I've been to see a hardware wholesaler who sells repair parts for sliding insect-screen doors. These doors are so light that a knock lifts them off the track. He wants a better screen door roller, four to a door, two above and two below. He would take 300,000 a year. It hangs beside cheap imports, so cost comes first.

The door weighs up to 3.6 kg, so each lower wheel carries 18 N. When somebody leans on the door it must take three times that without permanent set.

His rail (the top one is the same, upside down):
- The cavity and the wheel opening are 10.5 mm wide, and clear for 100 mm ahead of the adjusting hole.
- The roof is 1.2 mm thick, with a plain 3.2 mm adjusting hole.
- The floor is 19 mm below the roof's underside, and the rail's lower edge 35 mm below it.
- The wheel opening in the floor ends at a bevelled edge 1 mm behind the hole's axis. A corner key stands 7 mm behind that axis.
- The track is a rib 2.5 to 3 mm wide with a full-round top.

What he asks for:
- A one-inch (25.4 mm) wheel, because the trade matches rollers by it, with the rib at least 3 mm deep in it.
- At least 12 mm of height adjustment, set through the hole with a No. 1 cross-head screwdriver, and no creeping afterwards.
- Fully in, the wheel stands no more than 1 mm below the rail, so the door lifts out.
- At mid setting the wheel presses on the track with at least 3 N. At any setting it follows the track for 4 mm if the door lifts.
- At most 20 g each with all fixings, for posting in fours.
- Outdoor use in rain and dust, about twenty openings a day all summer, never oiled.
- A householder fits it without taking the rail apart.

## Design

**A hole beside the wheel, not above it**

The rail settles the layout. The adjusting hole is 1 mm from the rear end of the wheel opening, so a wheel below it would run into the floor. A carriage sliding straight up and down below the screw also lacks height. With a 25.4 mm wheel fully in and 1 mm proud, only 36 − 25.4 = 10.6 mm is left above it, too little for 12 mm of screw travel. So the wheel goes on a swinging arm, with the screw behind it.

The rail has no holes for a hinge pin, and I don't want the householder drilling any. The arm therefore rocks against the underside of the roof on two rounded humps. The wheel is in front of them and the screw pulls up behind. A screw pushing down on the arm would need a thread in the roof, and the hole is plain. So the screw hangs by its head and draws up a nut. The arm turns 33 degrees over the adjustment while the screw stays upright, so the nut has to hinge. It becomes a tapped tab, hung on two lugs between the arm's cheeks.

I put the lugs 37 mm behind the axle and 2 mm below it. The humps have a 14 mm radius, centred 28 mm behind the axle and 1.2 mm above it. Rocking from 15 to 48 degrees nose down moves the axle from 22.4 to 35.6 mm below the roof, which is 13.2 mm of travel. The lugs rise only 5.3 mm, or about ten and a half turns of M3 × 0.5. Equal arms would need 24 turns for 12 mm. Fully in, the rim is 22.4 + 12.7 = 35.1 mm below the roof, almost flush with the rail.

**Forces through the tab and screw**

The worst setting is fully in. The wheel is then 26.7 mm ahead of the roof contact and the lugs 9.5 mm behind it. The spring, sized below, presses the roof with about 2.5 N, 54.5 mm ahead. At 18 N the lugs carry (18 × 26.7 − 2.5 × 54.5) / 9.5 = 36 N. At 54 N they carry 137 N.

The tapped hole is 11.2 mm behind the lugs. This offset tries to tip the screw, so I use the rail at both ends. The neck bears in the roof hole, and a 2 mm dog point bears on the bevelled floor edge, about 20 mm lower. At 54 N each end takes 137 × 11.2 / 20 = 77 N. About 15 mm from the roof, the thread core (section modulus 1.33 mm³) sees 77 × 15 / 1.33 = 870 MPa, plus 30 MPa of tension. That calls for class 10.9, with a yield of 940 MPa. A soft screw would bend.

The tab is 1.5 mm thick and 7.5 mm wide. Just ahead of the hole it sees 137 × 9.6 / 2.81 = 470 MPa, so mild steel won't do. I choose C45 hardened and tempered to about 30 HRC, which yields near 750 MPa.

Flat lugs would bear on their corners and bed about 0.05 mm into the cheeks at 54 N. So the lugs' faces are struck to the 0.8 mm radius of their holes, 1.2 mm wide. On cheeks 0.6 mm thick the pressure is then 137 / 2 / (1.2 × 0.6) = 95 MPa, and DC01 yields at 140 MPa or more.

**Keeping the wheel on the rib**

A torsion coil round the hinge would be compact, but the tab fills the width there. A leaf fits: it rises from the arm and is bent down under the roof. Mine is 301 stainless in spring temper, 0.45 mm thick and 5 mm wide. Its working length is about 72 mm, so its rate is 3 × 190,000 × 0.038 / 72³ = 0.058 N/mm. At mid setting its tip is bent about 29 mm and gives 1.7 N. The leverage of 1.9 about the lugs makes that 3.2 N at the wheel. Fully in, the stress is about 2.5 × 61 / 0.169 = 900 MPa, against a yield near 1,200 MPa. The curved tip slides on the roof without digging in.

The outward swing needs an end, or the arm would flop while being fitted. A tongue bent up from the arm's web meets the tab at 60 degrees. There the tab lies level when humps and leaf just touch the roof, so the tongue also props it while the screw is started. The cheeks pinch the tab's shoulders by 0.04 mm a side, so it stays where the user turns it.

**Ten and a half millimetres of width**

The arm is 10 mm wide, folded from 0.6 mm DC01 strip. At 1 mm the strip alone would add more than 5 g and break the 20 g limit. Flat cheeks at that width, with 0.7 mm rivet heads outside, would measure 11.4 mm and jam. Set 6.8 mm apart they would fit, but the web's flat would shrink to 5.6 mm, too narrow for the spring's 7.2 mm foot. So each cheek gets two dimples, 1 mm deep. They sink the axle's heads, bring the bearing faces in to 6.8 mm apart, and hold the wheel's rim off the cheeks.

The wheel is nylon 6, 6.4 mm wide, and runs dry on a 4.3 mm plated journal. The pressure is 18 / (4.3 × 6.4) = 0.65 MPa, so a ball bearing would be money wasted. The groove is 4 mm deep, and its 1.6 mm bottom radius seats a 3 mm round-topped rib.

**Making 300,000**

Volume pays for tools everywhere.
- **Housing:** blanked, then embossed and folded in a V die, with the holes pierced in the finished dimples. The dimple walls slope at 34 degrees to leave the die. The web lies below the cheeks' edges, so the folds need no relief slots. Zinc plated.
- **Wheel:** injection moulded, with two slides for the groove and recesses that core out the thick middle.
- **Axle:** cold headed in soft C10C and zinc plated, with tails to spread.
- **Leaf spring:** cut from hard strip and bent on a multi-slide. The inside bend radii are over four thicknesses.
- **Tab:** blanked, its lugs struck to their curve, countersunk, tapped, hardened and plated.
- **Screw:** cold headed in 23MnB4, thread rolled, hardened, plated and baked.
- **Spring rivet:** bought, 2 mm.

For assembly, the housing lies on one cheek with the other still open by 75 degrees. The spring goes in first and is riveted to the web. The tab is stood with one lug in its hole, then the wheel with its axle. The open cheek is folded shut over lug and axle, and both axle tails are spread with a cross punch. The screw is packed loose, since it goes in through the rail.

**Against the brief**

- Wheel 25.4 mm, rib 4 mm deep in it: met.
- Rail fit: met in width, 10 mm in 10.5 mm. In length it isn't shown: the tab ends only 0.2 mm short of the corner key, and must be shortened.
- Adjustment 13.2 mm, and 0.1 mm proud when fully in: met. The screw's H1 recess takes the No. 1 driver.
- No creeping: the thread's lead angle is 3.4 degrees, well below the friction angle. To be tested under vibration.
- 3 N at mid setting: 3.2 N by calculation, about 3.0 N after the tab's friction. There is no reserve: a stiff tab will miss it, and so will the upper rollers, whose springs also lift the arm. The leaf must stand higher when free. To be tested.
- Following for 4 mm: the arm allows 4.9 mm from the outermost setting, but the push fades from about 1.6 N to nothing over that distance, so friction may stop it short. The higher leaf has to cure this too. To be tested.
- 18 N: met, with the screw at about 235 of 940 MPa. 54 N without permanent set: not shown. The lugs' holes see 95 of 140 MPa, but the screw stays below yield with only about 4 % in hand, and a thread core at the small end of its tolerance, about 2.3 mm, sees about 1,000 MPa. Either the tapped hole moves nearer the lugs or the screw gets a higher class. To be tested: before release a sample must carry 54 N fully in without set.
- Mass about 16 g: met.
- Outdoor life and fitting by a householder: to be tested.
- Cost: not costed. Parts and tools must be priced before release.

The screw is the weak point, and stays open. If a rail doesn't back the dog point, it yields at about 44 N on the wheel, so I must ask the wholesaler whether all his rails do. Tightening under load is also hard on it, because friction at the humps cuts the lugs' 9.5 mm lever by 14.8 mm times the coefficient. At 0.47, a dry rail, the lugs see about 176 N with only 18 N on the wheel, and I estimate the screw near 900 MPa. Friction from rest is higher still. So the instructions in the pack, not yet written, must tell the householder to lift the corner by hand while tightening.

design.py (build123d, millimetres) builds the pieces and their assembly, and ends with product, the parts list, where each made piece names the folder of its shop programs. Its other words: bodies: what moves as one, the first standing still; joins: how the copies of a body hold; joints: a tree, each at 0 in the pose drawn; holds_by: the pair that keeps a setting, or hand, or load; stops: copies that meet at the end of a range; order: each copy with the way it comes from, and how far; show: about six seconds of the product at work; stands: false if it is held, hung or bolted down; mounted: what a wall, door or bench holds; set: formed after fitting; beside: lies by the product; part_of: the larger machine; limbs: a latch, tab or flap that bends as part of its piece; carries: the load of its use; yearly: how many are made in a year; spec: the ratings, loads, sizes and flows of such a product.

FILE: design.py
"""Screen door roller: a nylon wheel in a folded arm, with a leaf spring and a tapped tab.

In the door the screw stands upright and is borne at both ends, 20 apart: its neck in a hole in the roof of the hollow rail,
its dog point against the bevelled rear edge of the wheel opening in the rail's floor. The tab lies level and is its nut.
The arm's humps bear on the roof, so tightening lifts the lugs 5.3 and levers the wheel out 13.2.
The leaf, bent down under the roof, pushes the wheel after the track when the door lifts, until the tab meets the web's stop tongue.
The roller is fitted at that stop: humps and leaf just touch the roof, and the tongue props the tab level against the push of the screw.
"""
from math import acos, asin, atan2, degrees, radians, sin, tan

from build123d import *


# Wheel
WHEEL_D, WHEEL_W, RIM_R = 25.4, 6.4, 0.25
GROOVE_W, RECESS_D = 4.8, 13
GROOVE_DEPTH, GROOVE_FLANK, GROOVE_R = 4, 15, 1.6
RECESS_DEPTH, RECESS_DRAFT, RECESS_R = 2, 10, 1
HUB_D, BORE_D = 7.5, 4.5

# Housing: places are along the arm and above the axle
SHEET, FOLD_R, WIDTH = 0.6, 0.6, 10
NOSE_R, HUMP_R, CORNER_R = 6, 14, 2.5
HUMP, PIVOT = Vector(28, 1.2), Vector(37, -2)
WEB_FRONT, WEB_REAR, WEB_TOP, RUN_OUT = 14.5, 32.5, -7, 1.5
DIMPLE_FLANK, DIMPLE_DEPTH, DIMPLE_R, DIMPLE_BRIM = 1.5, 1, 0.6, 0.4
AXLE_FLOOR_D, LUG_FLOOR_D, LUG_HOLE_D = 5.4, 4, 1.6
TONGUE_ROOT_W, TONGUE_TIP_W, TONGUE_FLAT = 7, 2.4, 0.3  # the outward stop
RIVET_PLAY = 0.2

# Axle: its journal spaces the cheeks, and both tails are spread by a cross punch
AXLE_HEAD_D, AXLE_HEAD_H, AXLE_HEAD_R = 4.2, 0.7, 0.3
STAKE_W, STAKE_DEPTH, STAKE_TURN = 1, 0.5, -15
AXLE_D, AXLE_TAIL_D = 4.3, 3.3

# Pivot tab: lengths are from the lugs
TAB_T, TAB_W, TAB_LENGTH, TAB_LEAN, TAB_R = 1.5, 7.5, 18, 26, 0.3
SHOULDER_LENGTH, TAPER_TO, TAB_HOLE_AT = 2.5, 6, 11.2
LUG_W, LUG_SPAN, LUG_SHIFT = 1.2, 9.6, 0.1  # both lug faces have their hole's radius, from centres shifted this far
LEAD, LEAD_PLAY, SHOULDER_FROM = 0.9, 0.1, 1.2  # ahead of its shoulders the tab clears the cheeks
MOUTH_D = 3.2  # countersink on the face that the screw enters
PINCH = 0.04  # each shoulder springs its cheek out by this much, so the tab stays where it is put

# Leaf spring in spring temper (EN 10151 +C1500), as it is when free: radii are those of its outer face
LEAF_T, LEAF_W, LEAF_LENGTH, LEAF_LEAN = 0.45, 5, 51.5, 27
TIP_R, TIP_ANGLE, TIP_FLAT = 25, 20, 2.5
BEND_R, KNEE_AT, HEEL_ANGLE = 2.5, 7.4, 58  # the riser falls away from the tab, clear of its foot
FOOT_W, TOE = 7.2, 5  # the foot is wide round its rivet, and its toe bears on the web
RIVET_X, RIVET_D, RIVET_HEAD_D, RIVET_HEAD_H = 20, 2, 3.5, 1.2

# Adjusting screw: M3 x 0.5, pan head with an ISO 4757 H1 (Phillips) recess
THREAD_D, PITCH, THREAD_LENGTH, SCREW_LENGTH = 3, 0.5, 13.5, 22
NECK_D, POINT_D, POINT_LENGTH, SCREW_R = 2.6, 2, 2, 0.2
HEAD_D, HEAD_H, HEAD_EDGE, HEAD_TOP_D = 5.5, 2, 0.6, 3
CROSS_SPAN, CROSS_W, CROSS_CORE = 3, 0.6, 1.4
CROSS_DEPTH, CROSS_POINT, WING_TAPER, CORE_TAPER = 1.7, 0.3, 26.5, 7
SCREW_X, SCREW_Y, SCREW_YAW, SCREW_ROLL = 37.3, -9.8, -2, 22

# In the door: how far the arm hangs below level with the screw backed off, drawn up, and at the stop
ARM_IN, ARM_OUT, ARM_STOP = 15, 48, 60


def polar(length, angle):
    return Vector(length, 0).rotate(Axis.Z, angle)


AXLE_Z = WHEEL_D / 2
PIVOT_AT = (PIVOT.X, 0, AXLE_Z + PIVOT.Y)
GAP = WIDTH - 2 * (SHEET + DIMPLE_DEPTH)
WEB_W, FOLD_TOP = WIDTH - 2 * (SHEET + FOLD_R), WEB_TOP + FOLD_R
DIMPLES = [(Vector(), AXLE_FLOOR_D, AXLE_TAIL_D + RIVET_PLAY), (PIVOT, LUG_FLOOR_D, LUG_HOLE_D)]
SLOPE = degrees(atan2(HUMP.Y, HUMP.X) + asin((HUMP_R - NOSE_R) / HUMP.length))
TAB_SWING, TONGUE_ANGLE = 90 + ARM_STOP - TAB_LEAN, 90 - ARM_STOP
TONGUE = (PIVOT - Vector(WEB_REAR + TONGUE_FLAT, FOLD_TOP)).dot(polar(1, TONGUE_ANGLE)) - TAB_T / 2
SHOULDER = GAP / 2 + PINCH
TAB_SIDE = [(GAP / 2 - LEAD_PLAY, -LEAD), (GAP / 2 - LEAD_PLAY, SHOULDER_FROM), (SHOULDER, SHOULDER_FROM),
            (SHOULDER, SHOULDER_LENGTH), (TAB_W / 2, TAPER_TO), (TAB_W / 2, TAB_LENGTH)]
TAB_OUTLINE = TAB_SIDE + [(-x, y) for x, y in TAB_SIDE[::-1]]
KNEE_ANGLE = 90 + LEAF_LEAN - HEEL_ANGLE
# Centres of the spring's three bends, and the root of its riser
KNEE = PIVOT + polar(KNEE_AT, 90 - TAB_LEAN) + polar(TAB_T / 2 + BEND_R, 180 - TAB_LEAN)
RISER = (KNEE.Y - WEB_TOP - BEND_R) / sin(radians(HEEL_ANGLE))
HEEL = KNEE - polar(RISER, HEEL_ANGLE)
ROOT = HEEL + polar(BEND_R, HEEL_ANGLE - 90)
TIP = KNEE + polar(LEAF_LENGTH, 90 + LEAF_LEAN) - polar(TIP_R - BEND_R, LEAF_LEAN)
FOOT = HEEL.X - RIVET_X
THREAD_FROM = POINT_LENGTH - SCREW_LENGTH
THREAD_TO = THREAD_FROM + THREAD_LENGTH
SCREW_TILT = degrees(atan2((HEAD_D - THREAD_D) / 2, -THREAD_FROM))


def dimple(floor_d):
    rim = floor_d / 2 + DIMPLE_FLANK
    with BuildPart() as dent:
        with BuildSketch():
            with BuildLine():
                FilletPolyline((0, DIMPLE_DEPTH), (floor_d / 2, DIMPLE_DEPTH), (rim, 0), (rim + DIMPLE_BRIM, 0),
                               radius=(DIMPLE_R, DIMPLE_R + SHEET))
                offset(amount=SHEET, side=Side.LEFT)
            make_face()
        revolve(axis=Axis.Y)
    return dent.part


def cheek():
    dents = [Location((at.X, -WIDTH / 2, at.Y)) * dimple(floor_d) for at, floor_d, _ in DIMPLES]
    outside = Plane.XZ.offset(WIDTH / 2)
    with BuildPart() as plate:
        with BuildSketch(outside) as outline:
            with Locations(HUMP):
                Circle(HUMP_R)
            split(bisect_by=Plane.XZ.offset(NOSE_R), keep=Keep.BOTTOM)
            fillet(outline.vertices().group_by(Axis.Y)[0].sort_by(Axis.X)[-1], CORNER_R)
            Circle(NOSE_R)
            Polygon((0, -NOSE_R), (HUMP.X, -NOSE_R), HUMP + polar(HUMP_R, 90 + SLOPE), polar(NOSE_R, 90 + SLOPE), align=None)
            Polygon((WEB_FRONT - RUN_OUT, -NOSE_R), (WEB_FRONT, FOLD_TOP), (WEB_REAR, FOLD_TOP), (WEB_REAR + RUN_OUT, -NOSE_R), align=None)
            for at, floor_d, _ in DIMPLES:
                with Locations(at):
                    Circle(floor_d / 2 + DIMPLE_FLANK + DIMPLE_BRIM, mode=Mode.SUBTRACT)
        extrude(amount=-SHEET)
        add(dents)
        for at, _, hole_d in DIMPLES:
            with Locations(outside.location * Location(at)):
                Hole(hole_d / 2)
    return plate.part


def web():
    with BuildPart() as floor:
        # Stop tongue, bent up to stand square under the tab
        with BuildSketch(Plane.XZ):
            with BuildLine():
                flat = Line((WEB_FRONT, WEB_TOP - SHEET), (WEB_REAR + TONGUE_FLAT, WEB_TOP - SHEET))
                JernArc(flat @ 1, flat % 1, FOLD_R + SHEET, TONGUE_ANGLE)
                offset(amount=SHEET, side=Side.LEFT)
            make_face()
        extrude(amount=TONGUE_ROOT_W / 2, both=True)
        with BuildSketch(Plane(Location((WEB_REAR + TONGUE_FLAT, 0, FOLD_TOP), (0, -TONGUE_ANGLE, 0))).offset(-FOLD_R)):
            Polygon((0, -TONGUE_ROOT_W / 2), (TONGUE, -TONGUE_TIP_W / 2), (TONGUE, TONGUE_TIP_W / 2), (0, TONGUE_ROOT_W / 2), align=None)
        extrude(amount=-SHEET)
        # Flat between the folds
        with Locations((WEB_FRONT, 0, WEB_TOP)):
            Box(WEB_REAR - WEB_FRONT, WEB_W, SHEET, align=(Align.MIN, Align.CENTER, Align.MAX))
        with Locations((RIVET_X, 0, WEB_TOP)):
            Hole((RIVET_D + RIVET_PLAY) / 2)
    return floor.part


def fold_radius(angle):
    """Inside radius of a fold that is closed only to this angle."""
    return (FOLD_R + SHEET / 2) * 90 / angle - SHEET / 2


def folded_cheek(angle):
    flat = cheek().rotate(Axis((0, -WEB_W / 2, FOLD_TOP), (1, 0, 0)), 90)
    hinge = Axis((0, -WEB_W / 2, WEB_TOP + fold_radius(angle)), (-1, 0, 0))
    with BuildPart() as side:
        revolve(flat.faces().sort_by(Axis.Y)[-1], hinge, angle)
        add(flat.rotate(hinge, angle))
    return side.part


def make_housing(near_fold=90):
    floor, far, near = web(), folded_cheek(90), folded_cheek(near_fold)
    with BuildPart() as housing:
        add([floor, near])
        mirror(far, about=Plane.XZ)
    return housing.part


def make_wheel():
    with BuildPart() as wheel:
        with BuildSketch(Plane.XZ) as half:
            with Locations((BORE_D / 2, 0)):
                Rectangle((WHEEL_D - BORE_D) / 2, WHEEL_W, align=(Align.MIN, Align.CENTER))
            with Locations(((WHEEL_D - GROOVE_DEPTH) / 2, 0)):
                Trapezoid(GROOVE_W, GROOVE_DEPTH, 90 - GROOVE_FLANK, rotation=90, mode=Mode.SUBTRACT)
            fillet(half.vertices().group_by(Axis.X)[-2], GROOVE_R)
            fillet(half.vertices().group_by(Axis.X)[-1], RIM_R)
            with Locations(((RECESS_D + HUB_D) / 4, (RECESS_DEPTH - WHEEL_W) / 2)):
                recess = Trapezoid((RECESS_D - HUB_D) / 2, RECESS_DEPTH, 90 - RECESS_DRAFT, mode=Mode.SUBTRACT)
            mirror(recess, Plane.XZ, mode=Mode.SUBTRACT)
            fillet([v for v in half.vertices() if v.X < RECESS_D / 2 and abs(v.Y) < WHEEL_W / 4], RECESS_R)
        revolve()
    return wheel.part


def make_axle():
    seat = GAP / 2 + SHEET
    top = seat + AXLE_HEAD_H
    with BuildPart() as axle:
        with Locations((0, 0, top - AXLE_HEAD_H / 2)):
            Cylinder(AXLE_HEAD_D / 2, AXLE_HEAD_H)
        fillet(axle.edges().sort_by(Axis.Z)[-1], AXLE_HEAD_R)
        # Cross left by the punch that spreads the tail
        for plane in (Plane.XZ, Plane.YZ):
            with BuildSketch(plane):
                Polygon((0, top - STAKE_DEPTH), (STAKE_W / 2, top), (-STAKE_W / 2, top), align=None)
            extrude(amount=AXLE_HEAD_D, both=True, mode=Mode.SUBTRACT)
        mirror(about=Plane.XY)
        Cylinder(AXLE_TAIL_D / 2, 2 * seat)
        Cylinder(AXLE_D / 2, GAP)
    return axle.part


def make_pivot_tab():
    with BuildPart() as tab:
        # Lugs, their loaded faces struck to the curve of the holes
        with BuildSketch(Plane.YZ):
            RectangleRounded(LUG_SPAN, LUG_W, TAB_R)
        extrude(amount=TAB_T / 2, both=True)
        for shift in (-LUG_SHIFT, LUG_SHIFT):
            with Locations((shift, 0, 0)):
                Cylinder(LUG_HOLE_D / 2, 2 * LUG_SPAN, rotation=(90, 0, 0), mode=Mode.INTERSECT)
        with BuildSketch(Plane.YZ) as outline:
            Polygon(*TAB_OUTLINE, align=None)
            fillet(outline.vertices().filter_by(lambda v: abs(v.X) >= TAB_W / 2), TAB_R)
        extrude(amount=TAB_T / 2, both=True)
        with Locations(Location((-TAB_T / 2, 0, TAB_HOLE_AT), (0, -90, 0))):
            CounterSinkHole(THREAD_D / 2, MOUTH_D / 2, counter_sink_angle=90)
    return tab.part


def make_leaf_spring():
    with BuildPart() as spring:
        with BuildSketch(Plane.XZ):
            with BuildLine():
                foot = Line((-TOE, 0), (FOOT, 0))
                heel = JernArc(foot @ 1, foot % 1, BEND_R, HEEL_ANGLE)
                riser = PolarLine(heel @ 1, RISER, HEEL_ANGLE)
                knee = JernArc(riser @ 1, riser % 1, BEND_R, KNEE_ANGLE)
                leaf = PolarLine(knee @ 1, LEAF_LENGTH, 90 + LEAF_LEAN)
                tip = JernArc(leaf @ 1, leaf % 1, TIP_R, TIP_ANGLE)
                PolarLine(tip @ 1, TIP_FLAT, direction=tip % 1)
                offset(amount=LEAF_T, side=Side.LEFT)
            make_face()
        extrude(amount=LEAF_W / 2, both=True)
        with BuildSketch():
            Polygon((-TOE, 0), (FOOT, 0), (FOOT, LEAF_W / 2), (RIVET_D, FOOT_W / 2), (-TOE, FOOT_W / 2), align=None)
            mirror(about=Plane.XZ)
        extrude(amount=LEAF_T)
        Hole((RIVET_D + RIVET_PLAY) / 2, 2 * LEAF_T)
    return spring.part


def make_spring_rivet():
    grip = SHEET + LEAF_T
    dome_r = (RIVET_HEAD_D**2 / 4 + RIVET_HEAD_H**2) / (2 * RIVET_HEAD_H)
    with BuildPart() as rivet:
        with Locations((0, 0, RIVET_HEAD_H - dome_r)):
            Sphere(dome_r)
        split(bisect_by=Plane.XY)
        mirror(about=Plane.XY.offset(-grip / 2))
        with Locations((0, 0, -grip / 2)):
            Cylinder(RIVET_D / 2, grip)
    return rivet.part


def cross(depth):
    """Corners of the recess at this depth."""
    wing = CROSS_SPAN / 2 - depth * tan(radians(WING_TAPER))
    core = CROSS_CORE / 2 - depth * tan(radians(CORE_TAPER))
    quarter = (Vector(wing, -CROSS_W / 2), Vector(wing, CROSS_W / 2), polar(core, 45))
    return [corner.rotate(Axis.Z, turn) for turn in range(0, 360, 90) for corner in quarter]


def screw_profile(thread_d):
    with BuildSketch() as half:
        with BuildLine():
            side = Polyline((HEAD_TOP_D / 2, HEAD_H), (0, HEAD_H), (0, -SCREW_LENGTH), (POINT_D / 2, -SCREW_LENGTH),
                            (POINT_D / 2, THREAD_FROM), (thread_d / 2, THREAD_FROM + PITCH), (thread_d / 2, THREAD_TO - PITCH / 2),
                            (NECK_D / 2, THREAD_TO), (NECK_D / 2, 0), (HEAD_D / 2, 0), (HEAD_D / 2, HEAD_EDGE))
            TangentArc(side @ 1, side @ 0, tangent=side % 1)
        make_face()
        fillet([v for v in half.vertices() if v.X > 0 and round(v.Y, 3) in (0, -SCREW_LENGTH)], SCREW_R)
    return half.sketch


def make_adjusting_screw():
    half = screw_profile(THREAD_D)
    with BuildPart() as screw:
        with BuildSketch(Plane.XZ):
            add(half)
        revolve()
        for depth in (0, CROSS_DEPTH):
            with BuildSketch(Plane.XY.offset(HEAD_H - depth)):
                Polygon(*cross(depth), align=None)
        loft([*screw.pending_faces, Vertex(0, 0, HEAD_H - CROSS_DEPTH - CROSS_POINT)], ruled=True, mode=Mode.SUBTRACT)
    return screw.part


def fitted(arm):
    """The joints in the door: the tab lies level on its screw, and the roof touches humps and leaf."""
    reach, under_roof = TIP - ROOT, HUMP_R - TIP_R + (HUMP - ROOT).dot(polar(1, 90 - arm))
    return {"tab": 90 + arm - TAB_LEAN, "leaf": 90 - arm + degrees(acos(under_roof / reach.length) - atan2(reach.Y, reach.X))}


if __name__ == "__main__":
    lying = Location((SCREW_X, SCREW_Y, HEAD_D / 2), (0, 0, SCREW_YAW)) * Rotation(0, 90 - SCREW_TILT, SCREW_ROLL)
    assembly = Compound(children=[
        Location((0, 0, AXLE_Z)) * make_housing(),  # Housing-1
        Location((0, 0, AXLE_Z), (-90, 0, 0)) * make_wheel(),  # Wheel-1
        Location((0, 0, AXLE_Z), (90, 0, STAKE_TURN)) * make_axle(),  # Axle-1
        Location((RIVET_X, 0, AXLE_Z + WEB_TOP)) * make_leaf_spring(),  # Leaf spring-1
        Location((RIVET_X, 0, AXLE_Z + WEB_TOP + LEAF_T)) * make_spring_rivet(),  # Spring rivet-1
        Location(PIVOT_AT, (0, TAB_LEAN, 0)) * make_pivot_tab(),  # Pivot tab-1
        lying * make_adjusting_screw(),  # Adjusting screw-1
    ])

product = {
    "name": "Screen door roller",
    "yearly": 300000,
    "part_of": "sliding screen door",
    "pieces": {
        # The near cheek is folded shut after fitting
        "Housing": {"folder": "housing", "material": "steel DC01", "finish": "zinc steel", "set": True},
        "Wheel": {"folder": "wheel", "material": "PA6", "finish": "white plastic"},
        "Axle": {"folder": "axle", "material": "cold-heading steel C10C", "finish": "zinc steel", "set": True},
        "Leaf spring": {"folder": "leaf_spring", "material": "stainless spring steel 301", "finish": "stainless steel"},
        "Spring rivet": {"bought": f"RIVET {RIVET_D}x{SHEET + LEAF_T:g}"},
        "Pivot tab": {"folder": "pivot_tab", "material": "steel C45", "finish": "zinc steel"},
        "Adjusting screw": {"folder": "adjusting_screw", "material": "bolt steel 23MnB4", "finish": "zinc steel"},
    },
    "bodies": {"arm": ["Housing-1", "Axle-1", "Leaf spring-1", "Spring rivet-1"], "tab": ["Pivot tab-1"], "wheel": ["Wheel-1"]},
    "joins": [["Axle-1", "Housing-1", "stake"]],
    "joints": [
        {"name": "tab", "type": "hinge", "on": "arm", "moves": "tab", "at": PIVOT_AT, "axis": [0, 1, 0],
         "range": [0, TAB_SWING], "holds_by": ["Housing-1", "Pivot tab-1"]},
        {"name": "wheel", "type": "hinge", "on": "arm", "moves": "wheel", "at": [0, 0, AXLE_Z], "axis": [0, 1, 0]},
    ],
    # At 0 the tab touches the knee of the spring
    "stops": [{"joint": "tab", "at": TAB_SWING, "between": ["Pivot tab-1", "Housing-1"]}],
    "limbs": [{"name": "leaf", "of": "Leaf spring-1", "box": [[-LEAF_LENGTH, -LEAF_W, BEND_R], [LEAF_LENGTH, LEAF_W, 2 * LEAF_LENGTH]],
               "at": [ROOT.X, 0, AXLE_Z + ROOT.Y], "axis": [0, -1, 0], "range": [0, fitted(ARM_IN)["leaf"]]}],
    "order": [
        {"put": ["Housing-1"]},
        {"put": ["Leaf spring-1"], "from": [0, 0, 1], "travel": 30},
        {"put": ["Spring rivet-1"], "from": [0, 0, -1], "travel": 10},
        {"put": ["Pivot tab-1"], "path": [[0, -1.6, 0], [15, 0, 0]]},
        {"group": "roller", "steps": [{"put": ["Wheel-1"]}, {"put": ["Axle-1"], "from": [0, -1, 0], "travel": 12}]},
        {"put": ["@roller"], "path": [[0, -1.6, 0], [-25, 0, 0]]},
        {"put": ["Adjusting screw-1"], "from": [0, -1, 0], "travel": 15},  # packed loose
    ],
    "show": [{"move": {"tab": TAB_SWING}, "seconds": 1},
             {"move": {"wheel": 540, **fitted(ARM_IN)}, "seconds": 2, "steady": True},
             {"move": {"wheel": 1080, **fitted(ARM_OUT)}, "seconds": 2, "steady": True},
             {"move": {"tab": 0, "leaf": 0}, "seconds": 1}],
    "carries": [{"on": ["Wheel-1"], "newtons": 18, "way": Vector(0, 0, 1).rotate(Axis.Y, ARM_IN)}],
    "spec": {"size": [58, None, 75], "grams": 16, "mates": [["Pivot tab-1", "M3"]],
             # The push that starts the screw
             "loads": [{"on": "Pivot tab-1", "newtons": 10, "way": Vector(1, 0, 0).rotate(Axis.Y, TAB_LEAN)}]},
    "stands": False,
    "mounted": ["Housing-1", "Pivot tab-1"],  # the roof bears on the humps, and the screw holds the tab
    "beside": ["Adjusting screw-1"],
}
